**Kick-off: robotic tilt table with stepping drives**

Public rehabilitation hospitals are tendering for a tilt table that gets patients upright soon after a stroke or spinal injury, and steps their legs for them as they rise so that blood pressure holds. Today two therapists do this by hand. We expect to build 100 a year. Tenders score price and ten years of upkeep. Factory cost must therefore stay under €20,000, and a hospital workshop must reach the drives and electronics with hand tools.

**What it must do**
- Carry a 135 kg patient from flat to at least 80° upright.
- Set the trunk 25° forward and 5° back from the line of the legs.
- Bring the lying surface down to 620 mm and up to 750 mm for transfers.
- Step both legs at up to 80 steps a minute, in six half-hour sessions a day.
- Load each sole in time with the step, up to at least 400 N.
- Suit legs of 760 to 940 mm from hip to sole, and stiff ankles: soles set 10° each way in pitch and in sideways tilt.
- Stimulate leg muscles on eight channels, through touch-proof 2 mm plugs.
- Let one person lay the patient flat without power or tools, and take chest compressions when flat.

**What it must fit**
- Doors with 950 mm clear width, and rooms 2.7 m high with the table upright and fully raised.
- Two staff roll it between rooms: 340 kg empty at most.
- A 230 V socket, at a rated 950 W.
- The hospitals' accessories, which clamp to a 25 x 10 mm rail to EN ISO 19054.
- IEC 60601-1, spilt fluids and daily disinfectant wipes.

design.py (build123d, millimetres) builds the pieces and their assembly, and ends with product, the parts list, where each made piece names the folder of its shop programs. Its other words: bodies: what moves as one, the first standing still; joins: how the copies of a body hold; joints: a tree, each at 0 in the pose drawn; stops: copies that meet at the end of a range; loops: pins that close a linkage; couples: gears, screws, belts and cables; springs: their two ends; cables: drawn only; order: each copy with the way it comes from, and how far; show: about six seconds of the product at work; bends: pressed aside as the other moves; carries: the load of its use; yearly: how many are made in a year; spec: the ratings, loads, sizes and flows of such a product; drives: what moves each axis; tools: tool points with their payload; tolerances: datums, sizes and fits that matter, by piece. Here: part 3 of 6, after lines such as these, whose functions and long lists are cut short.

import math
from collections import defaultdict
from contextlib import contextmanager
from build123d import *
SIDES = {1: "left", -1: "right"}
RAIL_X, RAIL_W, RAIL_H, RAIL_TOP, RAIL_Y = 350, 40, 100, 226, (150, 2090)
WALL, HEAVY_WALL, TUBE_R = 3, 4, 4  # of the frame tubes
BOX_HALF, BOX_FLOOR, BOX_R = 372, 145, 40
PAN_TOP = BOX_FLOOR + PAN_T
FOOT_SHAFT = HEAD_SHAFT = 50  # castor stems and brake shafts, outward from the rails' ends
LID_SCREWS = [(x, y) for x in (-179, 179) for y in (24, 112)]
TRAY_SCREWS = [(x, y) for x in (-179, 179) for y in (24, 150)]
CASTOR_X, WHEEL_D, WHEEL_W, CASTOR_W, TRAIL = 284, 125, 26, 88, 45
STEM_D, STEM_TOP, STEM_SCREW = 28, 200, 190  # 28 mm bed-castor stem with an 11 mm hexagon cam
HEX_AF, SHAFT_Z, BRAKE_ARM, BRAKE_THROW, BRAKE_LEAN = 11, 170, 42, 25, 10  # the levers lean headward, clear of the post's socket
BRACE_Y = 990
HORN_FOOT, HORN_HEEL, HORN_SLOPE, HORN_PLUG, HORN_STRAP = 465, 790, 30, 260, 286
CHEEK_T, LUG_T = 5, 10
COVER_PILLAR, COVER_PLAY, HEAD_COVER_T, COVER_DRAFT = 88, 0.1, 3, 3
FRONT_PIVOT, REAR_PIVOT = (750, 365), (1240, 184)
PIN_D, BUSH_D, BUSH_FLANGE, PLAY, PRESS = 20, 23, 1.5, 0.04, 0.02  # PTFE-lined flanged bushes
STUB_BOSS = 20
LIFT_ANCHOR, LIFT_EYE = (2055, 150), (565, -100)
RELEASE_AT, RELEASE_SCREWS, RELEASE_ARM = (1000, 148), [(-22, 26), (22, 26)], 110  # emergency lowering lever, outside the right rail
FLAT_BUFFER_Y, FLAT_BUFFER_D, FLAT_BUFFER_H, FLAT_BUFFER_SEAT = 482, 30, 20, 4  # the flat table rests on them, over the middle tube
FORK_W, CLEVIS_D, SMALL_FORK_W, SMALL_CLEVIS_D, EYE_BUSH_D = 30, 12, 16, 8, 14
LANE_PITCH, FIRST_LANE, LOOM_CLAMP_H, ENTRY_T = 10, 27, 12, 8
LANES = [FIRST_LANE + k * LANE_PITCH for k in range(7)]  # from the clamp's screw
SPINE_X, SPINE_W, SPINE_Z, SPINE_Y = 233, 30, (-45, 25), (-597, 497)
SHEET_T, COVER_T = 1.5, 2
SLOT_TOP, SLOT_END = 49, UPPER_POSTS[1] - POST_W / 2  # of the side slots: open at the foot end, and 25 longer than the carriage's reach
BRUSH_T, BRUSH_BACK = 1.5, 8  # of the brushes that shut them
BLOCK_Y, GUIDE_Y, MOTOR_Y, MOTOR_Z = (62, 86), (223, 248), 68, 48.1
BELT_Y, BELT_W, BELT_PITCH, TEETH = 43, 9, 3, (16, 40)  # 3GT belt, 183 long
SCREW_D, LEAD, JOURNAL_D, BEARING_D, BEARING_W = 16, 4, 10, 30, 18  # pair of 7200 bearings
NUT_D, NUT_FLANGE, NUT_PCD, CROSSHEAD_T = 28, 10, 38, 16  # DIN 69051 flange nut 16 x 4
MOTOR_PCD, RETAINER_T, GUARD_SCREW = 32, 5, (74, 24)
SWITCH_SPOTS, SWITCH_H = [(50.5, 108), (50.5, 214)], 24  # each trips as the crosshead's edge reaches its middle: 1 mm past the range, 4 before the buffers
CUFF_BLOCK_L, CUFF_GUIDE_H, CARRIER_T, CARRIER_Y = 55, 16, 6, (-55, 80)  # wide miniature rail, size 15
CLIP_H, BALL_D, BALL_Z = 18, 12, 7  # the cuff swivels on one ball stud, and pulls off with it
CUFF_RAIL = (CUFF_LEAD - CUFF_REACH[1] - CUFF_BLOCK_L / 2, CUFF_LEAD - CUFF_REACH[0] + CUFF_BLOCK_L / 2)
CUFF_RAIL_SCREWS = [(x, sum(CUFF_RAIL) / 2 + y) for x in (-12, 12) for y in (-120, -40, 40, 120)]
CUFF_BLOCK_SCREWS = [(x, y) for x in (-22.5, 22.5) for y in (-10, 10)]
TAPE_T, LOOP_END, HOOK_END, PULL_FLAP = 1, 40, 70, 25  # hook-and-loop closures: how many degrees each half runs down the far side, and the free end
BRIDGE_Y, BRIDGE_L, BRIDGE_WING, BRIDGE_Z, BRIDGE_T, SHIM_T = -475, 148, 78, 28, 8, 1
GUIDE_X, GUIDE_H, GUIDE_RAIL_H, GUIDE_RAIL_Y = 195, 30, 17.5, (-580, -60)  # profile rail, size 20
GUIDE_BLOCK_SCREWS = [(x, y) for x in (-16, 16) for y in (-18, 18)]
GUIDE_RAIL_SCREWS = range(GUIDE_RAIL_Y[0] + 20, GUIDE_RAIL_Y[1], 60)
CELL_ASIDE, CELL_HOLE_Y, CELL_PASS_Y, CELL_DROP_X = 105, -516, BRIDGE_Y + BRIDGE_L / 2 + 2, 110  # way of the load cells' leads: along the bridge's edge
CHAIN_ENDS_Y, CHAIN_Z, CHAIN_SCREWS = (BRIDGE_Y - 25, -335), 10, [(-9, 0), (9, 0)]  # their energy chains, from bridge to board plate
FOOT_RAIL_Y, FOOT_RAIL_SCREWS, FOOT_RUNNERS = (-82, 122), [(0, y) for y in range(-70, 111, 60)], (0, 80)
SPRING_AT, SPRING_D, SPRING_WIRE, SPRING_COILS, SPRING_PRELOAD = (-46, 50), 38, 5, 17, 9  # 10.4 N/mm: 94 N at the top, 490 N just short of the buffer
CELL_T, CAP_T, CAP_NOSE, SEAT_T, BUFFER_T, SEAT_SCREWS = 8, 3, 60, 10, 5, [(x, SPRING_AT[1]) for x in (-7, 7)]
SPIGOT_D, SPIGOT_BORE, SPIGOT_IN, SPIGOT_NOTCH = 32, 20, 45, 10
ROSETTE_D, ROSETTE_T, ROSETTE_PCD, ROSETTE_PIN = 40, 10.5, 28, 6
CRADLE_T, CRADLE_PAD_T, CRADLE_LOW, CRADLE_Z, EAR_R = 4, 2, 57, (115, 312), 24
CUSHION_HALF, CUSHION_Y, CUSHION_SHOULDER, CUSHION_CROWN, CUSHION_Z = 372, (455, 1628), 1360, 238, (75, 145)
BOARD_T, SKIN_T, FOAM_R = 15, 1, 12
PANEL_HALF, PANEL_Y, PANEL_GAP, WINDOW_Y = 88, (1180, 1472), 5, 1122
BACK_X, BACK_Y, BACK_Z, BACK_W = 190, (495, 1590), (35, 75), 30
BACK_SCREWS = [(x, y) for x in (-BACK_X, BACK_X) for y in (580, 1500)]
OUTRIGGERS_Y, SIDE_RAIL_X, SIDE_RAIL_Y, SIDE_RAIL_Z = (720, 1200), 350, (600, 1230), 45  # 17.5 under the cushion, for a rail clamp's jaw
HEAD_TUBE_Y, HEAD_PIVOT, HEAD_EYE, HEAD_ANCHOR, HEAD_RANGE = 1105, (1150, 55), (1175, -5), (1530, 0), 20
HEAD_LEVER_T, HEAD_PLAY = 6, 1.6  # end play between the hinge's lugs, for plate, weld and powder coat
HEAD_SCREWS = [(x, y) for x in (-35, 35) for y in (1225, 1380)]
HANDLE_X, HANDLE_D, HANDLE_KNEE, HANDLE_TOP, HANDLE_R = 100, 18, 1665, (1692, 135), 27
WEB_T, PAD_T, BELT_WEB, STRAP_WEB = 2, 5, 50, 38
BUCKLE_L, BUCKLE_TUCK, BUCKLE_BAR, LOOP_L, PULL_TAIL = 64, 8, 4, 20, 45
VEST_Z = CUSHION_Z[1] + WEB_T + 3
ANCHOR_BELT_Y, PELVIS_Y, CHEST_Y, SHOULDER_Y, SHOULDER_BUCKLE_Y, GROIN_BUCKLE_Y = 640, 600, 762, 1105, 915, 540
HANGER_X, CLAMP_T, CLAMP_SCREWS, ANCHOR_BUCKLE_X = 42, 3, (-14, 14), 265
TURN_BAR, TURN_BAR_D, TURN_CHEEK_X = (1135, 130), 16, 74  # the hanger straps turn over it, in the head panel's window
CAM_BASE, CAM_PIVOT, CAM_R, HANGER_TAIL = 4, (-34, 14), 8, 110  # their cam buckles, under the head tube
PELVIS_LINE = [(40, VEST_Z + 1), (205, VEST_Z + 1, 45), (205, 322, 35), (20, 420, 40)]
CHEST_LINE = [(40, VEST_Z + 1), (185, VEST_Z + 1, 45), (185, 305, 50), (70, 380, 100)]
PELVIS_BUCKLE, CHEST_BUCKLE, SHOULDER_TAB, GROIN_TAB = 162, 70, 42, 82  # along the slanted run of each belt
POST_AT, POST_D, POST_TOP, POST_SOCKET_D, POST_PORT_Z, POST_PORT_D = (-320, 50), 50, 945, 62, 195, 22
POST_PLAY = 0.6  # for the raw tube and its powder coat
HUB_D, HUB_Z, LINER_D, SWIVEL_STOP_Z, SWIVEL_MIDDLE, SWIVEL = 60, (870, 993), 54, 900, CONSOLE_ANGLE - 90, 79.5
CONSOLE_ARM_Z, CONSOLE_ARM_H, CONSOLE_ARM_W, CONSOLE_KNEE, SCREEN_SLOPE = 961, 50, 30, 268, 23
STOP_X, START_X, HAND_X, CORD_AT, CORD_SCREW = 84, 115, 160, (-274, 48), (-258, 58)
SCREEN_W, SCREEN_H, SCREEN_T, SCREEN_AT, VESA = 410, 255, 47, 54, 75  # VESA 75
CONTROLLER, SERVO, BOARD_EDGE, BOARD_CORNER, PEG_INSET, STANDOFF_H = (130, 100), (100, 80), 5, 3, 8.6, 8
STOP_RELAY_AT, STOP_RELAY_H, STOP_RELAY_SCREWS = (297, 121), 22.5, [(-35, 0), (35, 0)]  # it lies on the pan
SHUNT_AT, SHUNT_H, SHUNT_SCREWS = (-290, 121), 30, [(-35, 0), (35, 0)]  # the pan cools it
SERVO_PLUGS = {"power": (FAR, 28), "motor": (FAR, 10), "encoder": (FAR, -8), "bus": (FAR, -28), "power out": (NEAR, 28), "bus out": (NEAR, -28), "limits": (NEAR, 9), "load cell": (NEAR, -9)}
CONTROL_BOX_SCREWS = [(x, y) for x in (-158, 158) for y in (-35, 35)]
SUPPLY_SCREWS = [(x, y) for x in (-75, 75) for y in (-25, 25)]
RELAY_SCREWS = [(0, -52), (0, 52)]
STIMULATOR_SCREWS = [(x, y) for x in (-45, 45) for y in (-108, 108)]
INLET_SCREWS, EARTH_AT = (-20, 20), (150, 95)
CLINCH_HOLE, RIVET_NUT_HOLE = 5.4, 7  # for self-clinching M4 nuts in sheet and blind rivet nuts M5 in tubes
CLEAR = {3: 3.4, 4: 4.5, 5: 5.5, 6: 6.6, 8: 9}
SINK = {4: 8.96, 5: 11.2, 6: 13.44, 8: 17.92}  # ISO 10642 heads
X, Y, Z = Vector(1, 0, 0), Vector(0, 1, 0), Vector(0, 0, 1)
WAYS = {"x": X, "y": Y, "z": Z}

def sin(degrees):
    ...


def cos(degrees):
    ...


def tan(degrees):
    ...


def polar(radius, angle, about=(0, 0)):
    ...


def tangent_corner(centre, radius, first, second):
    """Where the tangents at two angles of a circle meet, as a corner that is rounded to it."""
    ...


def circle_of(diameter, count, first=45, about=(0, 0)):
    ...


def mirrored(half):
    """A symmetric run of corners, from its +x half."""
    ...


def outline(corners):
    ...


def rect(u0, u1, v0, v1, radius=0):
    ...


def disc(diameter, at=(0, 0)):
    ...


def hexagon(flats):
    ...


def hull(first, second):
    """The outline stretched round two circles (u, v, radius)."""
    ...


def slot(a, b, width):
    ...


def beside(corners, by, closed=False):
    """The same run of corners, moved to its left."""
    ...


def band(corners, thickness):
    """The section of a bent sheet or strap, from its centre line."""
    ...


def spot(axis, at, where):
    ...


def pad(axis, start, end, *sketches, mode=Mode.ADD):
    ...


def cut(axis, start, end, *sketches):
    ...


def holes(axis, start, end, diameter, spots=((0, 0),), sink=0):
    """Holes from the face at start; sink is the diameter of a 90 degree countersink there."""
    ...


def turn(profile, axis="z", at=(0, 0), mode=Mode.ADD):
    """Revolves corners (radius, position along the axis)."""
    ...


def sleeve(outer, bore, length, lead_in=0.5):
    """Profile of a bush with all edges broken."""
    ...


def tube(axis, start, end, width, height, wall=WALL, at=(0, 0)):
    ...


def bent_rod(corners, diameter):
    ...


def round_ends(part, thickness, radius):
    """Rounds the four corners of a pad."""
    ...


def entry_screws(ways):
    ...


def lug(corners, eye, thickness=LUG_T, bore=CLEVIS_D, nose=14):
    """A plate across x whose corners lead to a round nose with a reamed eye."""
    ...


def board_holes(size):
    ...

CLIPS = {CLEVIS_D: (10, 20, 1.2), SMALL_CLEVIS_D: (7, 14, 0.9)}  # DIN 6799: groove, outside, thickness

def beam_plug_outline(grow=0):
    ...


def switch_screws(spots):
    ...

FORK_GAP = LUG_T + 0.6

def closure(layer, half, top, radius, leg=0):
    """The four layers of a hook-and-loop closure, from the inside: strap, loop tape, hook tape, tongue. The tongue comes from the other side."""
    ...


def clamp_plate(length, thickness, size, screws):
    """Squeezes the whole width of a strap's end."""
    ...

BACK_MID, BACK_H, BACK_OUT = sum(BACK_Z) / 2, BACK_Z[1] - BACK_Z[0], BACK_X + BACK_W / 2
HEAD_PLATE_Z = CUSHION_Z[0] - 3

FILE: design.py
def make_head_lever():
    (y, z), (eye_y, eye_z) = HEAD_PIVOT, HEAD_EYE
    with BuildPart() as p:
        lug([(y - 10, z - 8), (eye_y - 12, eye_z + 16, 10), (eye_y - 8, eye_z), (eye_y + 8, eye_z), (eye_y + 14, eye_z + 35, 20), (1400, HEAD_PLATE_Z - 12), (1400, HEAD_PLATE_Z), (PANEL_Y[0] + 25, HEAD_PLATE_Z), (PANEL_Y[0] + 20, z + 8), (y, z + 12)], HEAD_EYE, HEAD_LEVER_T, SMALL_CLEVIS_D, 9)
        lug([(y, z - 5), (y + 20, z - 5), (y + 20, z + 5)], HEAD_PIVOT, HEAD_LEVER_T)
    return p.part


def make_head_plate():
    with BuildPart() as p:
        pad("z", HEAD_PLATE_Z, CUSHION_Z[0], rect(-50, 50, PANEL_Y[0] + 20, 1410, 10))
        holes("z", CUSHION_Z[0], HEAD_PLATE_Z, CLEAR[4], HEAD_SCREWS)
    return p.part


HANDLE_LINE = [(Vector(s * HANDLE_X, y, z), radius) for s in SIDES for y, z, radius in [(BACK_Y[1], BACK_MID, 0), (HANDLE_KNEE, BACK_MID, HANDLE_R), (*HANDLE_TOP, HANDLE_R)][::s]]


def make_top_handle():
    with BuildPart() as p:
        bent_rod(HANDLE_LINE, HANDLE_D)
        holes("y", BACK_Y[1], BACK_Y[1] + 22, 8, [(s * HANDLE_X, BACK_MID) for s in SIDES])
    return p.part


CUSHION_RIM = mirrored([(CUSHION_HALF, CUSHION_Y[0], 35), (CUSHION_HALF, CUSHION_SHOULDER, 780), (CUSHION_CROWN, CUSHION_Y[1], 70)])
WINDOW_RIM = mirrored([(PANEL_HALF + PANEL_GAP, WINDOW_Y, 15), (PANEL_HALF + PANEL_GAP, PANEL_Y[1] + PANEL_GAP, 25)])
PANEL_RIM = mirrored([(PANEL_HALF, PANEL_Y[0], 20), (PANEL_HALF, PANEL_Y[1], 20)])


def upholstery(rim, window, inset, bottom, top=None):
    """A padded shape from bottom up: its outside, or with inset the room under its cover. With top, a flat slice of it."""
    with BuildPart() as p:
        pad("z", bottom, top or CUSHION_Z[1] - inset, outline(beside(rim, inset, closed=True)))
        if window:
            cut("z", bottom, CUSHION_Z[1], outline(beside(window, -inset, closed=True)))
        if not top:
            fillet(p.faces().sort_by(Axis.Z)[-1].edges(), FOAM_R + SKIN_T - inset)
    return p.part


FOAM_Z = CUSHION_Z[0] + BOARD_T


def make_back_board():
    with BuildPart() as p:
        add(upholstery(CUSHION_RIM, WINDOW_RIM, SKIN_T, CUSHION_Z[0], FOAM_Z))
        holes("z", FOAM_Z, CUSHION_Z[0], 8, BACK_SCREWS)
        holes("z", FOAM_Z, FOAM_Z - 2, 20, BACK_SCREWS)
    return p.part


def make_back_foam():
    with BuildPart() as p:
        add(upholstery(CUSHION_RIM, WINDOW_RIM, SKIN_T, FOAM_Z))
    return p.part


def skin(rim, window):
    add(upholstery(rim, window, 0, CUSHION_Z[0]))
    add(upholstery(rim, window, SKIN_T, CUSHION_Z[0] - 1), mode=Mode.SUBTRACT)


def make_back_skin():
    with BuildPart() as p:
        skin(CUSHION_RIM, WINDOW_RIM)
    return p.part


def make_head_board():
    with BuildPart() as p:
        add(upholstery(PANEL_RIM, None, SKIN_T, CUSHION_Z[0], FOAM_Z))
        holes("z", CUSHION_Z[0], FOAM_Z, 3, HEAD_SCREWS)
    return p.part


def make_head_foam():
    with BuildPart() as p:
        add(upholstery(PANEL_RIM, None, SKIN_T, FOAM_Z))
    return p.part


def make_head_skin():
    with BuildPart() as p:
        skin(PANEL_RIM, None)
    return p.part


# ================================================================ harness
def on_slant(line, distance):
    """A point on a belt's slanted run, so far from its side corner."""
    a, b = Vector(*line[2][:2]), Vector(*line[3][:2])
    at = a + (b - a).normalized() * distance
    return at.X, at.Y


def slant_angle(line):
    return math.degrees(math.atan2(line[3][1] - line[2][1], line[2][0] - line[3][0]))


def strip(axis, width, line, thickness=WEB_T):
    pad(axis, -width / 2, width / 2, band(line, thickness))


def looped(line, hand=1, tail=LOOP_L, half_turn=95):
    """The same run, its end turned back round a buckle's bar: to its right, or with hand -1 to its left."""
    (u0, v0, *_), (u1, v1) = line[-2:]
    radius, heading = (BUCKLE_BAR + WEB_T) / 2, math.degrees(math.atan2(v1 - v0, u1 - u0))
    lead = radius * tan(half_turn / 2)
    under = polar(lead - radius, heading, (u1, v1))
    over = polar(2 * lead, heading - hand * half_turn, under)
    return line[:-1] + [(*under, radius), (*over, radius), polar(lead + tail, heading - 2 * hand * half_turn, over)]


def belt_side(line, buckle):
    strip("y", BELT_WEB, looped(line[:3] + [on_slant(line, buckle - BUCKLE_L / 2 + BUCKLE_TUCK)]))


def belt_front(line, buckle):
    strip("y", BELT_WEB, mirrored(looped([line[3], on_slant(line, buckle + BUCKLE_L / 2 - BUCKLE_TUCK)], -1)[::-1]))


def padding(line):
    return beside(line, (WEB_T + PAD_T) / 2)


def make_pelvic_belt():
    with BuildPart() as p:
        belt_side(PELVIS_LINE, PELVIS_BUCKLE)
    return p.part


def make_pelvic_link():
    with BuildPart() as p:
        belt_front(PELVIS_LINE, PELVIS_BUCKLE)
    return p.part


def make_pelvic_pad():
    with BuildPart() as p:
        strip("y", 92, padding(mirrored([on_slant(PELVIS_LINE, PELVIS_BUCKLE - 42), PELVIS_LINE[3]])), PAD_T)
        round_ends(p.part, PAD_T, 30)
    return p.part


def make_hip_pad():
    with BuildPart() as p:
        strip("y", 140, padding([(100, VEST_Z + 1), *PELVIS_LINE[1:3], on_slant(PELVIS_LINE, 75)]), PAD_T)
        round_ends(p.part, PAD_T, 40)
    return p.part


def make_chest_belt():
    with BuildPart() as p:
        belt_side(CHEST_LINE, CHEST_BUCKLE)
    return p.part


def make_chest_link():
    with BuildPart() as p:
        belt_front(CHEST_LINE, CHEST_BUCKLE)
    return p.part


def make_chest_pad():
    with BuildPart() as p:
        strip("y", 120, padding(mirrored([on_slant(CHEST_LINE, CHEST_BUCKLE - 38), CHEST_LINE[3]])), PAD_T)
        round_ends(p.part, PAD_T, 40)
    return p.part


def strap_depth(tab):
    """How far a strap's far end lies below the pelvic belt's face, so that its edge meets the vest."""
    angle = slant_angle(PELVIS_LINE)
    return (on_slant(PELVIS_LINE, tab)[1] - VEST_Z - STRAP_WEB / 2 * sin(angle)) / cos(angle) - WEB_T / 2


def shoulder_line(end):
    return [(SHOULDER_Y - 110, -strap_depth(SHOULDER_TAB)), (SHOULDER_Y, -strap_depth(SHOULDER_TAB), 30), (SHOULDER_Y, WEB_T, 105), (end, WEB_T)]


def make_shoulder_strap():
    with BuildPart() as p:
        strip("x", STRAP_WEB, looped(shoulder_line(SHOULDER_BUCKLE_Y + BUCKLE_L / 2 - BUCKLE_TUCK)))
    return p.part


def make_shoulder_pad():
    with BuildPart() as p:
        strip("x", 72, padding([(SHOULDER_Y, 38 - strap_depth(SHOULDER_TAB)), *shoulder_line(SHOULDER_BUCKLE_Y - 45)[2:]]), PAD_T)
        round_ends(p.part, PAD_T, 25)
    return p.part


def make_front_strap():
    with BuildPart() as p:
        strip("x", STRAP_WEB, looped([(PELVIS_Y + 1, WEB_T), (SHOULDER_BUCKLE_Y - BUCKLE_L / 2 + BUCKLE_TUCK, WEB_T)], -1))
    return p.part


def make_groin_tab():
    with BuildPart() as p:
        strip("x", STRAP_WEB, looped([(PELVIS_Y + BELT_WEB / 2, WEB_T), (GROIN_BUCKLE_Y + BUCKLE_L / 2 - BUCKLE_TUCK, WEB_T)]))
    return p.part

def make_groin_strap():
    depth = strap_depth(GROIN_TAB)
    line = [(PELVIS_Y - 35, -depth), (485, -depth, 25), (470, -110, 60), (488, WEB_T, 20), (GROIN_BUCKLE_Y - BUCKLE_L / 2 + BUCKLE_TUCK, WEB_T)]
    with BuildPart() as p:  # its free tail pulls it tight through the buckle
        strip("x", STRAP_WEB, looped(line, -1, PULL_TAIL, 88))
    return p.part


def make_vest():
    with BuildPart() as p:
        pad("z", VEST_Z - 3, VEST_Z, outline(mirrored([(160, 500, 30), (160, 860, 100), (115, SHOULDER_Y - 20, 30)])))
    return p.part


ANCHOR_BELT_Z = CUSHION_Z[1] + WEB_T / 2


def make_anchor_belt():
    with BuildPart() as p:
        strip("y", BELT_WEB, mirrored(looped([(0, ANCHOR_BELT_Z), (ANCHOR_BUCKLE_X - BUCKLE_L / 2 + BUCKLE_TUCK, ANCHOR_BELT_Z)], -1)[:0:-1]))
    return p.part


def make_anchor_tab():
    edge, rail = CUSHION_HALF + WEB_T / 2, SIDE_RAIL_X + 10 + WEB_T / 2
    line = [(rail, SIDE_RAIL_Z - 13), (rail, CUSHION_Z[0] - 6, 4), (edge, CUSHION_Z[0] - 3, 4), (edge, ANCHOR_BELT_Z, FOAM_R + SKIN_T + WEB_T / 2), (ANCHOR_BUCKLE_X + BUCKLE_L / 2 - BUCKLE_TUCK, ANCHOR_BELT_Z)]
    with BuildPart() as p:
        strip("y", BELT_WEB, looped(line))
        holes("x", rail + WEB_T, rail - WEB_T, CLEAR[5], [(v, SIDE_RAIL_Z) for v in CLAMP_SCREWS])
    return p.part


def make_hanger_strap():
    top, under, bend = CUSHION_Z[1] + WEB_T / 2, BACK_Z[0] - CAM_BASE - WEB_T / 2, (TURN_BAR_D + WEB_T) / 2
    over, down = tangent_corner(TURN_BAR, bend, 72, -8), 180 + 82
    line = [(SHOULDER_Y - 120, top), (over[0] - (top - over[1]) / tan(18), top, 20), over, (*polar((under - over[1]) / sin(down), down, over), 5), (HEAD_TUBE_Y + CAM_PIVOT[0] - HANGER_TAIL, under)]
    with BuildPart() as p:  # carries the upright patient: from the vest, over the turn bar, to its cam buckle; its tail sets his height
        strip("x", BELT_WEB, line)
    return p.part


def make_strap_clamp():
    with BuildPart() as p:
        clamp_plate(BELT_WEB, CLAMP_T, 5, CLAMP_SCREWS)
    return p.part


# ================================================================ console
def make_post():
    with BuildPart() as p:
        pad("z", PAN_TOP, POST_TOP, disc(POST_D))
        holes("z", POST_TOP, PAN_TOP, POST_D - 2 * WALL)
        cut("z", SWIVEL_STOP_Z - 5, SWIVEL_STOP_Z + 5, rect(0, POST_D, -POST_D, POST_D))  # the swivel's stop screw runs here
        with Locations(Plane((0, 0, POST_PORT_Z), z_dir=polar(1, 90 - SWIVEL_MIDDLE))):
            Cylinder(POST_PORT_D / 2, POST_D, align=(Align.CENTER, Align.CENTER, Align.MIN), mode=Mode.SUBTRACT)
    return p.part


def make_post_collar():
    with BuildPart() as p:
        turn(sleeve(60, POST_D + POST_PLAY, 37))
        holes("x", -60 / 2, 0, 5, [(0, 18)])
    return p.part


LINER_L, STOP_BOSS_D = POST_TOP + 4 - HUB_Z[0], 14


def make_console_hub():
    r, (low, high) = HUB_D / 2, HUB_Z
    with BuildPart() as p:
        turn([(LINER_D / 2 + 0.5, low), (r - 0.5, low), (r, low + 0.5), (r, high), (24, high), (24, low + LINER_L), (LINER_D / 2, low + LINER_L), (LINER_D / 2, low + 0.5)])
        holes("x", r, 0, 20, [(0, CONSOLE_ARM_Z + 5)])
        holes("y", -r, 0, STOP_BOSS_D, [(0, SWIVEL_STOP_Z)])
    return p.part


def make_stop_boss():
    with BuildPart() as p:  # gives the swivel's stop screw its thread
        turn(sleeve(STOP_BOSS_D, 8, 8))
    return p.part


def make_hub_liner():
    r, bore = LINER_D / 2 + 0.05, (POST_D + POST_PLAY) / 2
    with BuildPart() as p:  # its lip stands on the post
        turn([(bore + 0.4, 0), (r, 0), (r, LINER_L - 1), (r - 0.5, LINER_L), (20, LINER_L), (20, LINER_L - 4), (bore, LINER_L - 4), (bore, 0.4)])
        holes("x", r + 1, 0, 8.2, [(0, SWIVEL_STOP_Z - HUB_Z[0])])
    return p.part


def make_hub_cap():
    with BuildPart() as p:
        pad("z", 0, 4, disc(HUB_D - 2))
    return p.part


KNEE_MITRE = SCREEN_SLOPE / 2
SCREEN_ARM_L = 110


def make_console_arm():
    top = CONSOLE_ARM_H / 2
    with BuildPart() as p:
        tube("x", 25, CONSOLE_KNEE + 10, CONSOLE_ARM_W, CONSOLE_ARM_H, 2.5)
        split(bisect_by=Plane((CONSOLE_KNEE, 0, 0), z_dir=(-cos(KNEE_MITRE), 0, sin(KNEE_MITRE))))
        holes("z", top, -top, HUB_D)
        holes("z", top, top - 2.5, 16, [(STOP_X, 0)])  # M16 x 1
        holes("z", top, top - 2.5, 12, [(START_X, 0)])  # M12 x 0.75
    return p.part


def make_screen_arm():
    with BuildPart() as p:
        tube("x", -10, SCREEN_ARM_L, CONSOLE_ARM_W, CONSOLE_ARM_H, 2.5)
        split(bisect_by=Plane((0, 0, 0), z_dir=(cos(KNEE_MITRE), 0, sin(KNEE_MITRE))))
    return p.part


VESA_SCREWS = circle_of(VESA / cos(45), 4)


def make_screen_plate():
    with BuildPart() as p:
        pad("z", 0, 4, rect(-48, 48, -48, 48, 10))
        holes("z", 4, 0, CLEAR[4], VESA_SCREWS)
    return p.part


# ================================================================ circuit boards
def bare_board(size):
    pad("z", 0, 1.6, rect(-size[0] / 2, size[0] / 2, -size[1] / 2, size[1] / 2, BOARD_CORNER))
    holes("z", 1.6, 0, 3.2, board_holes(size))


def make_controller_board():
    with BuildPart() as p:
        bare_board(CONTROLLER)
    return p.part


def make_servo_board():
    with BuildPart() as p:
        bare_board(SERVO)
        pegs = [(along, v * (SERVO[1] / 2 - PEG_INSET)) for (_, v), along in (SERVO_PLUGS[name] for name in ("power", "power out", "motor"))]
        holes("z", 1.6, 0, 3, pegs)  # for the pegs of the Mega-Fit power sockets
    return p.part


# ================================================================ standard parts
HEADS = {  # diameter, height, key
    "ISO4762": {3: (5.5, 3, 2.5), 4: (7, 4, 3), 5: (8.5, 5, 4), 6: (10, 6, 5), 8: (13, 8, 6)},
    "ISO7380": {3: (5.7, 1.65, 2), 4: (7.6, 2.2, 2.5), 5: (9.5, 2.75, 3), 6: (10.5, 3.3, 4)},
    "ISO10642": {4: (SINK[4], 2.48, 2.5), 5: (SINK[5], 3.1, 3), 6: (SINK[6], 3.72, 4), 8: (SINK[8], 4.96, 5)},
    "ISO4026": {3: (3, 0, 1.5), 4: (4, 0, 2), 5: (5, 0, 2.5), 6: (6, 0, 3), 8: (8, 0, 4)},
}


def make_screw(standard, size, length):
    head, height, key = HEADS[standard][size]
    r, tip = size / 2, min(0.12 * size, 0.6)
    shank = [(0, -length), (r - tip, -length), (r, tip - length)]
    top = height if standard in ("ISO4762", "ISO7380") else 0
    with BuildPart() as p:
        turn(shank + {"ISO4762": [(r, 0), (head / 2, 0), (head / 2, 0.9 * height), (head / 2 - 0.1 * height, height)],
                      "ISO7380": [(r, 0), (head / 2, 0), (head / 2, 0.15 * height), (0.4 * head, 0.6 * height), (0.62 * key, height)],
                      "ISO10642": [(r, -height), (head / 2, 0)],
                      "ISO4026": [(r, 0)]}[standard] + [(0, top)])
        cut("z", top, top - 0.55 * (height or size), hexagon(key))
    return p.part


def make_pan_screw():
    with BuildPart() as p:
        turn([(0, -13), (0.4, -13), (2.1, -9.6), (2.1, 0), (4, 0), (4, 2), (2.6, 3.5), (0, 3.5)])
    return p.part


def make_nut(size, flats, height):
    with BuildPart() as p:
        pad("z", 0, height, hexagon(flats))
        holes("z", height, 0, size)
    return p.part


def make_ring(outer, bore, length):
    with BuildPart() as p:
        turn([(bore / 2, 0), (outer / 2, 0), (outer / 2, length), (bore / 2, length)])
    return p.part


def make_dowel(diameter, length):
    r = diameter / 2
    with BuildPart() as p:
        turn([(0, 0), (r - 0.5, 0), (r, 0.5), (r, length - 0.5), (r - 0.5, length), (0, length)])
    return p.part


def make_e_clip(shaft):
    groove, outer, thickness = CLIPS[shaft]
    with BuildPart() as p:
        pad("z", 0, thickness, disc(outer))
        cut("z", 0, thickness, disc(groove), outline([(0, -0.42 * groove), (outer / 2, -0.42 * groove), (outer / 2, 0.42 * groove), (0, 0.42 * groove)]))
    return p.part


def make_bush():
    with BuildPart() as p:
        turn([(PIN_D / 2, -10), (BUSH_D / 2 - 0.4, -10), (BUSH_D / 2, -9), (BUSH_D / 2, 0), (15, 0), (15, BUSH_FLANGE), (PIN_D / 2, BUSH_FLANGE)])
    return p.part


def entry_ways(ways):
    return [((k - (ways - 1) / 2) * LANE_PITCH, 0) for k in range(ways)]


def make_cable_entry(ways):
    half = entry_screws(ways)[0][0] + 6
    with BuildPart() as p:  # its two halves and their rubber inserts are drawn as one
        pad("z", 0, ENTRY_T, rect(-half, half, -17, 17, 4))
        holes("z", ENTRY_T, 0, 8.2, entry_ways(ways))
        holes("z", ENTRY_T, 0, CLEAR[4], entry_screws(ways))
    return p.part


def make_loom_clamp():
    with BuildPart() as p:  # its two halves and their rubber lining are drawn as one
        pad("z", 0, LOOM_CLAMP_H, rect(-8, LANES[-1] + 7, -8, 8, 3))
        holes("y", -8, 8, 8.2, [(x, LOOM_CLAMP_H / 2) for x in LANES])
        holes("z", LOOM_CLAMP_H, 0, CLEAR[5])
    return p.part


def make_chain_bracket():
    with BuildPart() as p:
        pad("z", 0, 3, rect(-13, 13, -6, 6, 2))
        pad("z", 0, CHAIN_Z + 5, rect(-5, 5, -6, 6))
        holes("y", -6, 6, 4, [(0, CHAIN_Z)])
        holes("z", 3, 0, CLEAR[3], CHAIN_SCREWS)
    return p.part


def make_grommet(bore, hole, sheet):
    inner, seat, lip = bore / 2, hole / 2, hole / 2 + 0.7
    with BuildPart() as p:
        turn([(inner, -2), (lip, -2), (lip, 0), (seat, 0), (seat, sheet), (seat + 2.5, sheet), (seat + 2.5, sheet + 2), (inner, sheet + 2)])
    return p.part


RIB_GRIP = 0.05  # the plugs' ribs stand 0.5 proud; they are drawn pressed flat


def make_cable_bush():
    seat = POST_PORT_D / 2 + RIB_GRIP
    with BuildPart() as p:
        turn([(9, -5.5), (seat - 0.5, -5.5), (seat, -4.5), (seat, 0), (13, 0), (13, 1.5), (10, 1.5), (9, 0.5)])
    return p.part


def make_release_bracket():
    with BuildPart() as p:
        pad("z", 0, 3, rect(-30, 30, -16, 34, 4))
        pad("z", 0, 22, rect(-22, 22, -16, 16, 4))
        cut("z", 6.9, 17.1, rect(-12, 25, -12, 20))
        holes("z", 22, 0, 6)
        holes("z", 3, 0, CLEAR[5], RELEASE_SCREWS)
    return p.part


def make_release_lever():
    with BuildPart() as p:  # lifted with the toe, so that a stray step doesn't work it
        pad("z", 7, 17, hull((0, 0, 10), (RELEASE_ARM, 0, 6)))
        pad("z", 7, 56, slot((RELEASE_ARM - 35, 0), (RELEASE_ARM, 0), 12))
        pad("z", 0.5, 22, disc(5.9))
    return p.part


def make_flat_buffer():
    r = FLAT_BUFFER_D / 2
    with BuildPart() as p:
        turn([(2.75, 0), (r, 0), (r - 1, FLAT_BUFFER_H, 2), (6, FLAT_BUFFER_H), (6, FLAT_BUFFER_SEAT), (2.75, FLAT_BUFFER_SEAT)])
    return p.part


def make_slot_brush():
    half = BRUSH_T / 2
    with BuildPart() as p:  # its bristles are drawn as a sheet, parted where the bridge stands
        pad("x", -half, half, rect(SPINE_Y[0] + 1, SLOT_END - 1, SPINE_Z[1] + 0.5, SLOT_TOP + BRUSH_BACK))
        cut("x", -half, half, rect(BRIDGE_Y - BRIDGE_L / 2, CELL_PASS_Y + 2, SPINE_Z[1], BRIDGE_Z + BRIDGE_T + 2))
    return p.part


def make_hole_plug():
    with BuildPart() as p:
        turn([(0, 0), (9.7, 0), (9.7, -8), (10.5, -8), (11.35, -WALL), (10.95, -WALL), (10.95, 0), (14, 0), (13, 1.5), (0, 2)])
    return p.part


def make_beam_plug():
    with BuildPart() as p:
        pad("z", -WALL, 0, beam_plug_outline(RIB_GRIP))
        pad("z", 0, 1, beam_plug_outline(1.5))
    return p.part


def make_block_plug():
    r = SPIGOT_D / 2
    with BuildPart() as p:
        turn([(0, -2.5), (r - 0.3, -2.5), (r + RIB_GRIP, -2), (r + RIB_GRIP, 0), (0, 0)])
    return p.part


def make_tube_plug(width, height, wall, cable=0):
    u, v = width / 2, height / 2
    lip = wall - RIB_GRIP
    with BuildPart() as p:
        pad("z", 0, 3, rect(-u, u, -v, v, TUBE_R))
        pad("z", -10, 0, rect(lip - u, u - lip, lip - v, v - lip, TUBE_R - lip))
        cut("z", -10, 0, rect(wall - u + 1.5, u - wall - 1.5, wall - v + 1.5, v - wall - 1.5))
        if cable:
            holes("z", 3, 0, cable)
    return p.part


def make_rivet_nut():
    with BuildPart() as p:  # its collar, upset behind the wall, is left off
        turn([(2.5, -11), (RIVET_NUT_HOLE / 2, -11), (RIVET_NUT_HOLE / 2, 0), (2.5, 0)])
    return p.part


def make_clinch_nut():
    with BuildPart() as p:
        turn([(2, -0.9), (CLINCH_HOLE / 2, -0.9), (CLINCH_HOLE / 2, 0), (3.95, 0), (3.95, 2), (2, 2)])
    return p.part


def make_t_nut():
    with BuildPart() as p:
        turn([(3, -11), (4, -11), (4, 0), (9.5, 0), (9.5, 1.5), (3, 1.5)])
    return p.part


def make_slot_nut():
    with BuildPart() as p:
        pad("z", -6, 0, rect(-7.5, 7.5, -7.5, 7.5))
        pad("z", 0, 6, rect(-7.5, 7.5, -4.85, 4.85))
        holes("z", 6, -6, 8)
    return p.part


def make_rosette():
    with BuildPart() as p:  # to the middle of its 60 face teeth, which are left off
        pad("z", 0, ROSETTE_T, disc(ROSETTE_D))
        pad("z", -CRADLE_T, 0, *(disc(ROSETTE_PIN, at) for at in circle_of(ROSETTE_PCD, 4)))
        holes("z", ROSETTE_T, 0, 8.5)
    return p.part


SHOULDER_L, SHOULDER_THREAD = 30, 13


def make_shoulder_screw():
    tip = -SHOULDER_L - SHOULDER_THREAD
    with BuildPart() as p:
        turn([(0, tip), (3.4, tip), (4, tip + 0.6), (4, -SHOULDER_L), (4.99, -SHOULDER_L), (4.99, 0), (8, 0), (8, 6.3), (7.3, 7), (0, 7)])
        cut("z", 7, 3, hexagon(5))
    return p.part


def make_cover_pillar():
    with BuildPart() as p:
        pad("z", 0, COVER_PILLAR, hexagon(8))
        pad("z", -10, 0, disc(5))
        holes("z", COVER_PILLAR, COVER_PILLAR - 14, 5)
    return p.part


def make_clamp_lever(stud, reach):
    with BuildPart() as p:  # the handle hangs along -y
        turn([(0, -stud), (3.4, -stud), (4, 0.6 - stud), (4, 0), (7, 0), (7, 6), (9.5, 7), (9, 28, 3), (0, 28)])
        pad("x", -4.5, 4.5, outline([(0, 14), (0, 27), (-30, 31, 30), (-reach, 40, 3), (-reach - 1, 32, 3), (-30, 21, 30)]))
    return p.part


def make_buckle(web):
    half, room, bar = BUCKLE_L / 2, web / 2 + 0.5, WEB_T + BUCKLE_BAR / 2
    with BuildPart() as p:
        pad("z", 0, 10, rect(-half, half, -web / 2 - 4, web / 2 + 4, 4))
        cut("z", 0, 10, *(rect(s * (half - BUCKLE_TUCK - 2), s * (half + 1), -room, room) for s in SIDES), *(disc(22, (0, s * (web / 2 + 9))) for s in SIDES))
        pad("y", -room, room, *(disc(BUCKLE_BAR, (s * (half - BUCKLE_TUCK + 3), bar)) for s in SIDES))
    return p.part


def make_hanger_buckle():
    room, (y, z) = BELT_WEB / 2 + 1, CAM_PIVOT
    with BuildPart() as p:
        pad("x", -room - 3, room + 3, outline([(y - 22, 0), (24.6, 0), (24.1, CAM_BASE, 4), (y - 22, CAM_BASE)]))
        for s in SIDES:
            pad("x", s * room, s * (room + 3), outline([(y - 18, 0), (y + 14, 0), (y + 9, z + 7, 6), (y - 9, z + 7, 6)]))
        holes("x", room + 3, -room - 3, 5, [CAM_PIVOT])
        holes("z", CAM_BASE, 0, CLEAR[5], [(u, 0) for u in CLAMP_SCREWS], SINK[5])
    return p.part


def make_hanger_cam():
    half = BELT_WEB / 2 + 0.5
    with BuildPart() as p:  # drawn shut on the strap; its teeth and its spring are left off
        pad("x", -half, half, disc(2 * CAM_R + 0.6, (-3, 0)) & rect(-9, 6, -10, 6), rect(-3, 26, 2, 6, 1.5))
        pad("x", -half - 3.5, half + 3.5, disc(4.9))
    return p.part


def make_tape(layer, width, shape):
    with BuildPart() as p:
        strip("y", width, closure(layer, *shape), TAPE_T)
    return p.part


# ---------------------------------------------------------------- castor, about its stem
CASTOR_SHOULDER = 131


def make_castor_stem():
    with BuildPart() as p:
        turn([(0, CASTOR_SHOULDER - 20), (8, CASTOR_SHOULDER - 20), (8, CASTOR_SHOULDER), (24, CASTOR_SHOULDER), (24, BOX_FLOOR), (STEM_D / 2, BOX_FLOOR), (STEM_D / 2, STEM_TOP - 1), (STEM_D / 2 - 1, STEM_TOP), (0, STEM_TOP)])
        holes("x", STEM_D / 2, -STEM_D / 2, 13.5, [(0, SHAFT_Z)])
        holes("x", 7.1, -7.1, 19.2, [(0, SHAFT_Z)])
        holes("x", STEM_D / 2, -STEM_D / 2, 6, [(0, STEM_SCREW)])
    return p.part


def make_castor_cam():
    with BuildPart() as p:
        pad("z", -7, 7, disc(19))
        cut("z", -7, 7, hexagon(HEX_AF + 0.1))
    return p.part


def make_castor_body():
    half = CASTOR_W / 2 - WHEEL_W - 1
    with BuildPart() as p:
        pad("x", -half, half, hull((-TRAIL, WHEEL_D / 2, 52), (0, 100, 26)))
        turn([(0, 80), (half, 80), (half, 127), (24, 127), (24, CASTOR_SHOULDER - 0.1), (0, CASTOR_SHOULDER - 0.1)])
        holes("z", CASTOR_SHOULDER, CASTOR_SHOULDER - 20.1, 16.1)
        holes("x", half, -half, 12.1, [(-TRAIL, WHEEL_D / 2)])
    return p.part


def make_castor_wheel():
    outer, inner, rim = CASTOR_W / 2, CASTOR_W / 2 - WHEEL_W, WHEEL_D / 2 - 8
    with BuildPart() as p:
        half = [(0, outer + 1), (rim - 6, outer), (rim, outer - 1), (rim, inner), (12, inner), (12, inner - 0.9), (6, inner - 0.9)]
        turn(half + [(r, -z) for r, z in reversed(half)])
    return p.part


def make_castor_tyre():
    r = WHEEL_D / 2
    with BuildPart() as p:
        turn([(r - 8, 0), (r, 0, 6), (r, WHEEL_W - 1, 6), (r - 8, WHEEL_W - 1)])
    return p.part


# ---------------------------------------------------------------- push-rod actuators: the case from its rear eye along y, the rod back from its front eye
ACTUATORS = {  # closed length, stroke, tube, rod, motor, where the motor lies (x, z), small fork
    "Main": (620, 280, 44, 28, 62, (-58, 0), False),
    "Hip": (300, 80, 44, 28, 62, (0, 55), False),
    "Head": (335, 20, 30, 18, 38, (36, 0), True),
}


def fork(way, small):
    """A slotted eye at the origin, open toward -way along y."""
    width, pin, gap, nose = (SMALL_FORK_W, SMALL_CLEVIS_D, 6.6, 9) if small else (FORK_W, CLEVIS_D, FORK_GAP, 14)
    pad("x", -width / 2, width / 2, hull((0, 0, nose), (way * (nose + 6), 0, nose)))
    cut("x", -gap / 2, gap / 2, rect(-way * 20, way * (nose + (7 if small else 10)), -20, 20))
    holes("x", width / 2, -width / 2, pin)


def make_actuator_case(kind):
    closed, _, tube_d, rod_d, motor_d, motor_at, small = ACTUATORS[kind]
    gear = (20, 55) if small else (28, 75)
    with BuildPart() as p:
        fork(1, small)
        pad("y", *gear, hull((0, 0, tube_d / 2 + 5), (*motor_at, motor_d / 2 + 2)))
        turn([(0, gear[1]), (tube_d / 2, gear[1]), (tube_d / 2, closed - 42), (tube_d / 2 - 3, closed - 38), (rod_d / 2 + 0.1, closed - 38), (rod_d / 2 + 0.1, gear[1] + 1), (0, gear[1] + 1)], "y")
        turn([(0, gear[1]), (motor_d / 2, gear[1]), (motor_d / 2, gear[1] + 2 * motor_d, 8), (0, gear[1] + 2 * motor_d)], "y", motor_at)
    return p.part


def make_actuator_rod(kind):
    closed, _, _, rod_d, _, _, small = ACTUATORS[kind]
    with BuildPart() as p:
        fork(-1, small)
        pad("y", 80 - closed, -18 if small else -24, disc(rod_d))
    return p.part


GAS_SPRINGS = {"Lift": (22, 235, 10, 180, True), "Return": (28, 590, 14, 555, False)}  # tube and its length, rod and its length, small fork


def make_gas_cylinder(kind):
    tube_d, length, rod_d, _, small = GAS_SPRINGS[kind]
    neck, bore = 17 if small else 25, rod_d / 2 + 0.1
    with BuildPart() as p:
        fork(1, small)
        turn([(0, neck), (7, neck), (tube_d / 2, neck + 10), (tube_d / 2, length, 3), (bore, length), (bore, 60), (0, 60)], "y")
    return p.part


def make_gas_rod(kind):
    _, _, rod_d, length, small = GAS_SPRINGS[kind]
    with BuildPart() as p:
        fork(-1, small)
        pad("y", -length, -18 if small else -25, disc(rod_d))
    return p.part


# ---------------------------------------------------------------- belt stage and screws, along y
PITCH_D = [teeth * BELT_PITCH / math.pi for teeth in TEETH]
BELT_T, SHAFT_D, PULLEY_SCREW = 1.5, 6, BELT_Y + BELT_W + 5


def motor(length, diameter):
    turn([(3.1, -3), (10.95, -3), (10.95, 0), (diameter / 2, 0), (diameter / 2, length - 22), (15, length - 22), (15, length, 2), (0, length), (0, length - 26), (14.2, length - 26), (14.2, 11), (3.1, 11)], "y")
    holes("y", 0, 8, 3, circle_of(MOTOR_PCD, 4))


def rotor(length):
    turn([(0, BELT_Y - 2 - MOTOR_Y), (SHAFT_D / 2, BELT_Y - 2 - MOTOR_Y), (SHAFT_D / 2, 11.1), (14, 11.1), (14, length - 26.1), (0, length - 26.1)], "y")
    cut("y", BELT_Y - 2 - MOTOR_Y, -7, rect(-4, 4, 2.5, 4))


MOTOR_L, GEAR_MOTOR_L = 93, 180  # the gear motor with its brake


def make_motor():
    with BuildPart() as p:
        motor(MOTOR_L, 40)
    return p.part


def make_motor_rotor():
    with BuildPart() as p:
        rotor(MOTOR_L)
    return p.part


def make_gear_motor():
    with BuildPart() as p:
        motor(GEAR_MOTOR_L, 42)
    return p.part


def make_gear_motor_shaft():
    with BuildPart() as p:
        rotor(GEAR_MOTOR_L)
    return p.part


def pulley(teeth, bore, start, end, hub):
    tip = teeth * BELT_PITCH / math.pi - 0.76
    pad("y", BELT_Y - 0.5, BELT_Y + BELT_W + 0.5, disc(tip) - [disc(1.9, at) for at in circle_of(tip - 0.5, teeth, 0)])
    pad("y", start, BELT_Y - 0.5, disc(tip + 4))
    pad("y", BELT_Y + BELT_W + 0.5, BELT_Y + BELT_W + 2, disc(tip + 4))
    pad("y", BELT_Y + BELT_W + 2, end, disc(hub))
    cut("y", start, end, disc(bore) - rect(-bore, bore, bore / 2 - 0.5, bore))


def make_motor_pulley():
    with BuildPart() as p:
        pulley(TEETH[0], SHAFT_D, BELT_Y - 2, BELT_Y + BELT_W + 8, 12)
        holes("z", 6, 0, 3, [(0, PULLEY_SCREW)])
    return p.part


def make_screw_pulley():
    with BuildPart() as p:
        pulley(TEETH[1], JOURNAL_D, BELT_Y - 2, BLOCK_Y[0], 15)
    return p.part


def make_belt():
    small, large = (d / 2 - 0.38 for d in PITCH_D)
    with BuildPart() as p:
        pad("y", BELT_Y, BELT_Y + BELT_W, hull((0, 0, large + BELT_T), (0, MOTOR_Z, small + BELT_T)))
        cut("y", BELT_Y, BELT_Y + BELT_W, hull((0, 0, large), (0, MOTOR_Z, small)))
    return p.part


SCREW_TAIL, BALL_SCREW_END, LEAD_SCREW_END = BELT_Y - 10, 235, 570


def make_feed_screw(end):
    shoulder = BLOCK_Y[0] + BEARING_W
    with BuildPart() as p:
        turn([(0, SCREW_TAIL), (JOURNAL_D / 2, SCREW_TAIL), (JOURNAL_D / 2, shoulder), (SCREW_D / 2 - 0.05, shoulder), (SCREW_D / 2 - 0.05, end - 1), (SCREW_D / 2 - 1, end), (0, end)], "y")
        cut("y", SCREW_TAIL, BLOCK_Y[0], rect(-6, 6, JOURNAL_D / 2 - 0.5, 6))
    return p.part


def make_feed_nut():
    with BuildPart() as p:
        pad("y", -NUT_FLANGE, 0, disc(48) & rect(-24, 24, -20, 20))
        pad("y", 0, 28, disc(NUT_D))
        holes("y", -NUT_FLANGE, 28, SCREW_D)
        holes("y", -NUT_FLANGE, 0, CLEAR[5], circle_of(NUT_PCD, 4))
    return p.part


def make_limit_switch():
    with BuildPart() as p:
        pad("z", 0, SWITCH_H, rect(-5, 5, -13, 13, 1))
        holes("z", SWITCH_H, 0, CLEAR[3], switch_screws([(0, 0)]))
    return p.part


# ---------------------------------------------------------------- profile rails, along y
def rail_section(grow=0):
    return outline(mirrored([(10 + grow, 0), (10 + grow, 7), (8 + grow, 9), (8 + grow, 11), (10 + grow, 13), (10 + grow, GUIDE_RAIL_H + grow)]))


def make_carriage_rail():
    with BuildPart() as p:
        pad("y", *GUIDE_RAIL_Y, rail_section())
        holes("z", GUIDE_RAIL_H, 0, 6, [(0, y) for y in GUIDE_RAIL_SCREWS])
        holes("z", GUIDE_RAIL_H, 9, 9.5, [(0, y) for y in GUIDE_RAIL_SCREWS])
    return p.part


def make_foot_rail():
    with BuildPart() as p:
        pad("y", *FOOT_RAIL_Y, rail_section())
        holes("z", 0, 10, 6, FOOT_RAIL_SCREWS)
    return p.part


def make_guide_runner():
    with BuildPart() as p:
        pad("y", -38.5, 38.5, rect(-22, 22, 4.6, GUIDE_H))
        cut("y", -38.5, 38.5, rail_section(0.05))
        holes("z", GUIDE_H, GUIDE_H - 8, 5, GUIDE_BLOCK_SCREWS)
    return p.part


def cuff_rail_section(grow=0):
    return outline(mirrored([(21 + grow, 0), (21 + grow, 4), (19.5 + grow, 6), (21 + grow, 8), (21 + grow, 9.5 + grow)]))


def make_cuff_rail():
    with BuildPart() as p:
        pad("y", *CUFF_RAIL, cuff_rail_section())
        holes("z", 0, 9.5, 4, CUFF_RAIL_SCREWS)
    return p.part


def make_cuff_runner():
    with BuildPart() as p:
        pad("y", -CUFF_BLOCK_L / 2, CUFF_BLOCK_L / 2, rect(-30, 30, 3.4, CUFF_GUIDE_H))
        cut("y", -CUFF_BLOCK_L / 2, CUFF_BLOCK_L / 2, cuff_rail_section(0.05))
        holes("z", CUFF_GUIDE_H, CUFF_GUIDE_H - 5.8, 4, CUFF_BLOCK_SCREWS)
    return p.part


def make_cuff_socket():
    with BuildPart() as p:
        turn([(0, -CARRIER_T), (3, -CARRIER_T), (3, 0), (9, 0), (9, BALL_Z + 1), (7, BALL_Z + 2.5), (0, BALL_Z + 2.5)])
        with Locations((0, 0, BALL_Z)):
            Sphere(BALL_D / 2 + 0.05, mode=Mode.SUBTRACT)
    return p.part


def make_cuff_stud():
    with BuildPart() as p:
        turn([(0, BALL_Z), (3.5, BALL_Z), (3.5, CLIP_H - 4), (14, CLIP_H - 2), (14, CLIP_H), (0, CLIP_H)])
        with Locations((0, 0, BALL_Z)):
            Sphere(BALL_D / 2)
        holes("z", CLIP_H, CLIP_H - 8.5, 4)
    return p.part


def make_load_cell():
    with BuildPart() as p:
        turn([(4.5, 0), (SPRING_D / 2, 0), (SPRING_D / 2, CELL_T), (4.5, CELL_T)])
    return p.part


# ---------------------------------------------------------------- electrical units
CONTROL_BOX_SOCKETS = [(x, y) for y in (-42, 42) for x in (10, 42, 74, 106)]


def make_control_box():
    with BuildPart() as p:
        pad("z", 0, 4, rect(-166, 166, -50, 50, 8))
        pad("z", 0, 42, rect(-148, 148, -55, 55, 6))
        pad("z", 0, 76, rect(-148, -20, -55, 55, 8))
        pad("z", 0, 54, rect(-20, 120, -24, 24, 4))
        holes("z", 42, 28, 20, CONTROL_BOX_SOCKETS)
        holes("z", 4, 0, CLEAR[4], CONTROL_BOX_SCREWS)
    return p.part


def make_power_supply():
    with BuildPart() as p:
        pad("z", 0, 41, rect(-105, 105, -45, 45, 2))
        cut("z", 18, 41, rect(92, 106, -46, 46))
        holes("z", 0, 7, 4, SUPPLY_SCREWS)
    return p.part


def make_safety_relay():
    with BuildPart() as p:
        pad("z", 0, 4, rect(-17, 17, -58, 58, 2))
        pad("x", -22, 22, outline(mirrored([(45, 0), (45, 45), (28, 45), (28, 70)])))
        holes("z", 4, 0, CLEAR[4], RELAY_SCREWS)
    return p.part


def make_stop_relay():
    with BuildPart() as p:
        pad("z", 0, STOP_RELAY_H, rect(-50, 50, -41, 41, 4))
        holes("z", 0, 7, 4, STOP_RELAY_SCREWS)
    return p.part


def make_shunt_regulator():
    with BuildPart() as p:
        pad("z", 0, SHUNT_H, rect(-50, 50, -35, 35, 2))
        holes("z", 0, 7, 4, SHUNT_SCREWS)
    return p.part


def make_mains_inlet():
    with BuildPart() as p:
        pad("z", 0, 3, rect(-24, 24, -27, 27, 3))
        pad("z", -45, 0, rect(-14, 14, -23.5, 23.5, 2))
        pad("z", 3, 6, rect(-10, 10, 8, 21, 1))
        cut("z", 3, -14, outline(mirrored([(12, -20, 1), (12, -8, 1), (7, -3, 1)])))
        holes("z", 3, 0, CLEAR[3], [(u, 0) for u in INLET_SCREWS])
    return p.part


def make_stimulator():
    with BuildPart() as p:
        pad("z", 0, 3, rect(-60, 60, -115, 115, 4))
        pad("z", 0, 38, rect(-65, 65, -100, 100, 8))
        holes("z", 3, 0, CLEAR[4], STIMULATOR_SCREWS)
    return p.part


def make_lead_socket():
    with BuildPart() as p:
        turn([(0, -14), (5.5, -14), (5.5, -7), (6.3, -SHEET_T), (5.95, -SHEET_T), (5.95, 0), (7.5, 0), (7.5, 2), (6.5, 3), (3, 3), (3, -6), (0, -6)])
    return p.part


def make_electrode_plug():
    with BuildPart() as p:
        turn([(0, 0), (3, 0), (4, 12), (4, 45), (2.5, 55), (0, 55)])
    return p.part


def make_stop_button():
    with BuildPart() as p:
        turn([(0, -20), (8, -20), (8, 0), (10, 0), (10, 6), (8, 6), (8, 9), (15, 9), (15, 22, 4), (0, 23)])
    return p.part


def make_start_button():
    with BuildPart() as p:
        turn([(0, -16), (6, -16), (6, 0), (7.5, 0), (7, 2.5), (4.5, 2.5), (4.5, 4), (0, 4)])
    return p.part

def make_hand_control():
    with BuildPart() as p:  # its magnetic back is z = 0, its head is +y
        pad("z", 0, 22, outline(mirrored([(10, -45, 5), (32, -12, 15), (30, 62, 10)])))
        fillet(p.faces().sort_by(Axis.Z)[-1].edges(), 4)
        turn([(0, -75), (4, -75), (8, -44), (0, -44)], "y", (0, 11))
        pad("z", 22, 23, *(disc(9, (x, y)) for x in (-18, -6, 6, 18) for y in (0, 14, 34, 48)))
    return p.part


def make_screen_frame():
    with BuildPart() as p:  # x runs down its face
        pad("z", SCREEN_T - 22, SCREEN_T, rect(-SCREEN_H / 2, SCREEN_H / 2, -SCREEN_W / 2, SCREEN_W / 2, 8))
        cut("z", SCREEN_T - 2, SCREEN_T, rect(3 - SCREEN_H / 2, SCREEN_H / 2 - 3, 3 - SCREEN_W / 2, SCREEN_W / 2 - 3, 5))
    return p.part


def make_screen_glass():
    with BuildPart() as p:
        pad("z", SCREEN_T - 2, SCREEN_T, rect(4 - SCREEN_H / 2, SCREEN_H / 2 - 4, 4 - SCREEN_W / 2, SCREEN_W / 2 - 4, 4))
        cut("z", SCREEN_T - 0.3, SCREEN_T, rect(-96.5, 96.5, -171.5, 171.5))  # display area, 343 x 193
    return p.part


def make_screen_back():
    with BuildPart() as p:
        pad("z", 0, SCREEN_T - 22, rect(6 - SCREEN_H / 2, SCREEN_H / 2 - 6, 6 - SCREEN_W / 2, SCREEN_W / 2 - 6, 10))
        holes("z", 0, 10, 4, VESA_SCREWS)
    return p.part


# ================================================================ where each piece goes, in the order of assembly
places, bodies = defaultdict(list), defaultdict(list)
joins, joints, loops, couples, stops, springs, bends, drives = [], [], [], [], [], [], [], []
benches = [[]]
SCREW_NAMES = {"ISO4762": "Cap screw", "ISO7380": "Button screw", "ISO10642": "Countersunk screw", "ISO4026": "Set screw"}
CAP, BUTTON, SUNK, GRUB = SCREW_NAMES
screws_used = {}


def listed(vector):
    return [round(v, 4) + 0.0 for v in vector]


@contextmanager
def group(name):
    """What is fitted within is built aside; put "@name" afterwards."""
    benches.append([])
    yield "@" + name
    steps = benches.pop()
    benches[-1].append({"group": name, "steps": steps})


class Station:
    """A body, and a frame on it in which pieces are placed."""

    def __init__(self, body, frame=Location()):
        self.body, self.frame = body, frame

    def at(self, x=0, y=0, z=0, turn=(0, 0, 0), body=None):
        return Station(body or self.body, self.frame * Pos(x, y, z) * Rot(*turn))

    def facing(self, where, axis, across=None):
        across = across or (Z.cross(axis) if abs(axis.Z) < 0.9 else X)
        return Station(self.body, self.frame * Plane(where, x_dir=across, z_dir=axis).location)

    def point(self, *where):
        return listed((self.frame * Pos(*where)).position)

    def way(self, direction):
        return listed((self.frame * Pos(direction)).position - self.frame.position)

    def lay(self, piece, **joined):
        places[piece].append(self.frame)
        name = f"{piece}-{len(places[piece])}"
        bodies[self.body].append(name)
        joins.extend([name, other, kind] for kind, others in joined.items() for other in ([others] if isinstance(others, str) else others))
        return name

    def put(self, names, *moves, **more):
        """A step of the order; moves lead from the pieces' place outward."""
        step = {"put": [names] if isinstance(names, str) else list(names), **more}
        if len(moves) == 1:
            step.update({"from": self.way(moves[0].normalized()), "travel": round(moves[0].length, 1)})
        elif moves:
            step["path"] = [self.way(move) for move in moves]
        benches[-1].append(step)

    def fit(self, piece, *moves, **joined):
        name = self.lay(piece, **joined)
        self.put(name, *moves)
        return name

    def screws(self, standard, size, length, axis, at, spots=((0, 0),), reach=0, **more):
        """Screws on the face at `at`; axis "-x" has their heads toward -x."""
        piece = f"{SCREW_NAMES[standard]} M{size}x{length}"
        screws_used[piece] = f"{standard} M{size}x{length}"
        out = WAYS[axis[-1]] * (-1 if axis[0] == "-" else 1)
        names = [self.facing(spot(axis[-1], at, where), out).lay(piece) for where in spots]
        self.put(names, out * (length + 2 + reach), **more)
        return names

    def joint(self, name, on, axis=X, kind="hinge", **more):
        joints.append({"name": name, "type": kind, "on": on.body, "moves": self.body, "at": self.point(0, 0, 0), "axis": self.way(axis), **more})

    def loop(self, other):
        loops.append({"between": [self.body, other.body], "at": self.point(0, 0, 0), "axis": self.way(X)})

    def local(self, other):
        """Where another station's origin lies in this frame, as (y, z)."""
        at = (self.frame.inverse() * other.frame).position
        return at.Y, at.Z

    def toward(self, other, body):
        """A station here whose y points at the other, and the distance to it."""
        y, z = self.local(other)
        return self.at(turn=(math.degrees(math.atan2(z, y)), 0, 0), body=body), math.hypot(y, z)


def side_axis(s):
    return "x" if s > 0 else "-x"


def bushes(on, seat, half):
    for s in SIDES:
        on.facing(X * s * half, X * s).fit("Flanged bush", Z * 14, press=seat)


def eye_bush(eye, plate):
    eye.facing(X * -LUG_T / 2, X).fit("Eye bush", Z * 14, press=plate)


def end_cap(on, x, s):
    face = on.facing(X * x, X * s)
    face.fit("Pivot cap", Z * 8)
    face.screws(SUNK, 8, 20, "z", 5)


def clevis(on, small=False, s=1, clip_from=Z):
    """A clevis pin through a fork, with its E-clip."""
    grip, prefix = (SMALL_FORK_W, "Small ") if small else (FORK_W, "")
    pin = on.facing(X * s * grip / 2, X * -s, -clip_from)
    pin.fit((prefix + "clevis pin").capitalize(), Z * -(grip + 6))
    pin.at(z=grip + 0.325).fit(prefix + "E-clip", X * -20)


def actuator(name, kind, anchor, eye, *moves, small=False):
    """Lays a push-rod unit between two eyes, and gives it its joints."""
    case, length = anchor.toward(eye, name + " case")
    rod = case.at(y=length, body=name + " rod")
    unit = [case.lay(kind[0]), rod.lay(kind[1])]
    case.put(unit, *moves)
    case.joint(name + " swing", anchor)
    rod.joint(name + " stroke", case, Y, "slide")
    rod.loop(eye)
    return case, rod, unit


MAIN, HIP_UNIT, HEAD_UNIT, GAS = ("Main actuator", "Main actuator rod"), ("Hip actuator", "Hip actuator rod"), ("Head actuator", "Head actuator rod"), ("Gas spring", "Gas spring rod")
RETURN_SPRING = ("Return spring", "Return spring rod")

# ---------------------------------------------------------------- base weldment, MAG welded
base = Station("base")
foot_box, head_box = base.at(y=RAIL_Y[0], turn=(0, 0, 180)), base.at(y=RAIL_Y[1])
brace = base.at(y=BRACE_Y, z=RAIL_TOP - RAIL_H + 35).fit("Brace")
rails = {s: base.at(s * RAIL_X).fit("Rail", X * s * 60, weld=brace) for s in SIDES}
for s, rail in rails.items():
    on_rail = base.at(s * RAIL_X)
    base.facing((s * (RAIL_X - RAIL_W / 2 - STUB_BOSS), *REAR_PIVOT), X * -s).fit("Stub axle", Z * 50, weld=rail)
    cheeks = [on_rail.at(t * (RAIL_W - CHEEK_T) / 2).fit("Horn cheek", Z * 30, weld=rail) for t in SIDES]
    on_rail.at(0, HORN_FOOT, RAIL_TOP, (HORN_SLOPE, 0, 0)).fit("Horn strap", Z * 40, weld=cheeks)
    horn_back = on_rail.at(0, HORN_HEEL - 8, RAIL_TOP).fit("Horn back", Y * 30, weld=[rail, *cheeks])
    on_rail.fit("Gas spring anchor", Y * 30, weld=[rail, horn_back])
for box, end, shaft, posts in ((foot_box, "Foot", FOOT_SHAFT, LID_SCREWS), (head_box, "Head", HEAD_SHAFT, TRAY_SCREWS)):
    end_plate = box.fit(end + " end plate", Y * 30, weld=rails.values())
    pan = box.fit(end + " pan", Y * 30, weld=end_plate)
    for s in SIDES:
        socket = box.at(s * CASTOR_X, shaft, PAN_TOP, (0, 0, 90 + 90 * s)).fit("Castor socket", Z * 90, weld=pan)
        box.at(s * CASTOR_X).fit("Castor gusset", Z * 90, weld=[socket, end_plate, pan])
    for x, y in posts:
        box.at(x, y, PAN_TOP).fit("Lid post", Z * 90, weld=pan)
    if box is foot_box:
        base.at(*POST_AT, PAN_TOP).fit("Post socket", Z * 90, weld=pan)
    box.fit(end + " wall", Z * 90, weld=[pan, end_plate])
lift_anchor = base.fit("Lift anchor", Y * -30, weld=end_plate)
eye_bush(base.at(0, *LIFT_ANCHOR), lift_anchor)
for s in SIDES:
    base.at(s * RAIL_X, HORN_FOOT, RAIL_TOP, (HORN_SLOPE, 0, 0)).at(y=HORN_PLUG).fit("Hole plug", Z * 12, snap=f"Horn strap-{1 if s > 0 else 2}")

# ---------------------------------------------------------------- castors and central brake, drawn locked
FOOT_Y_SHAFT, HEAD_Y_SHAFT = RAIL_Y[0] - FOOT_SHAFT, RAIL_Y[1] + HEAD_SHAFT
shafts = {end: base.at(0, y, SHAFT_Z, (BRAKE_THROW, 0, 0), end + " brake shaft") for end, y in (("foot", FOOT_Y_SHAFT), ("head", HEAD_Y_SHAFT))}
wheels = []
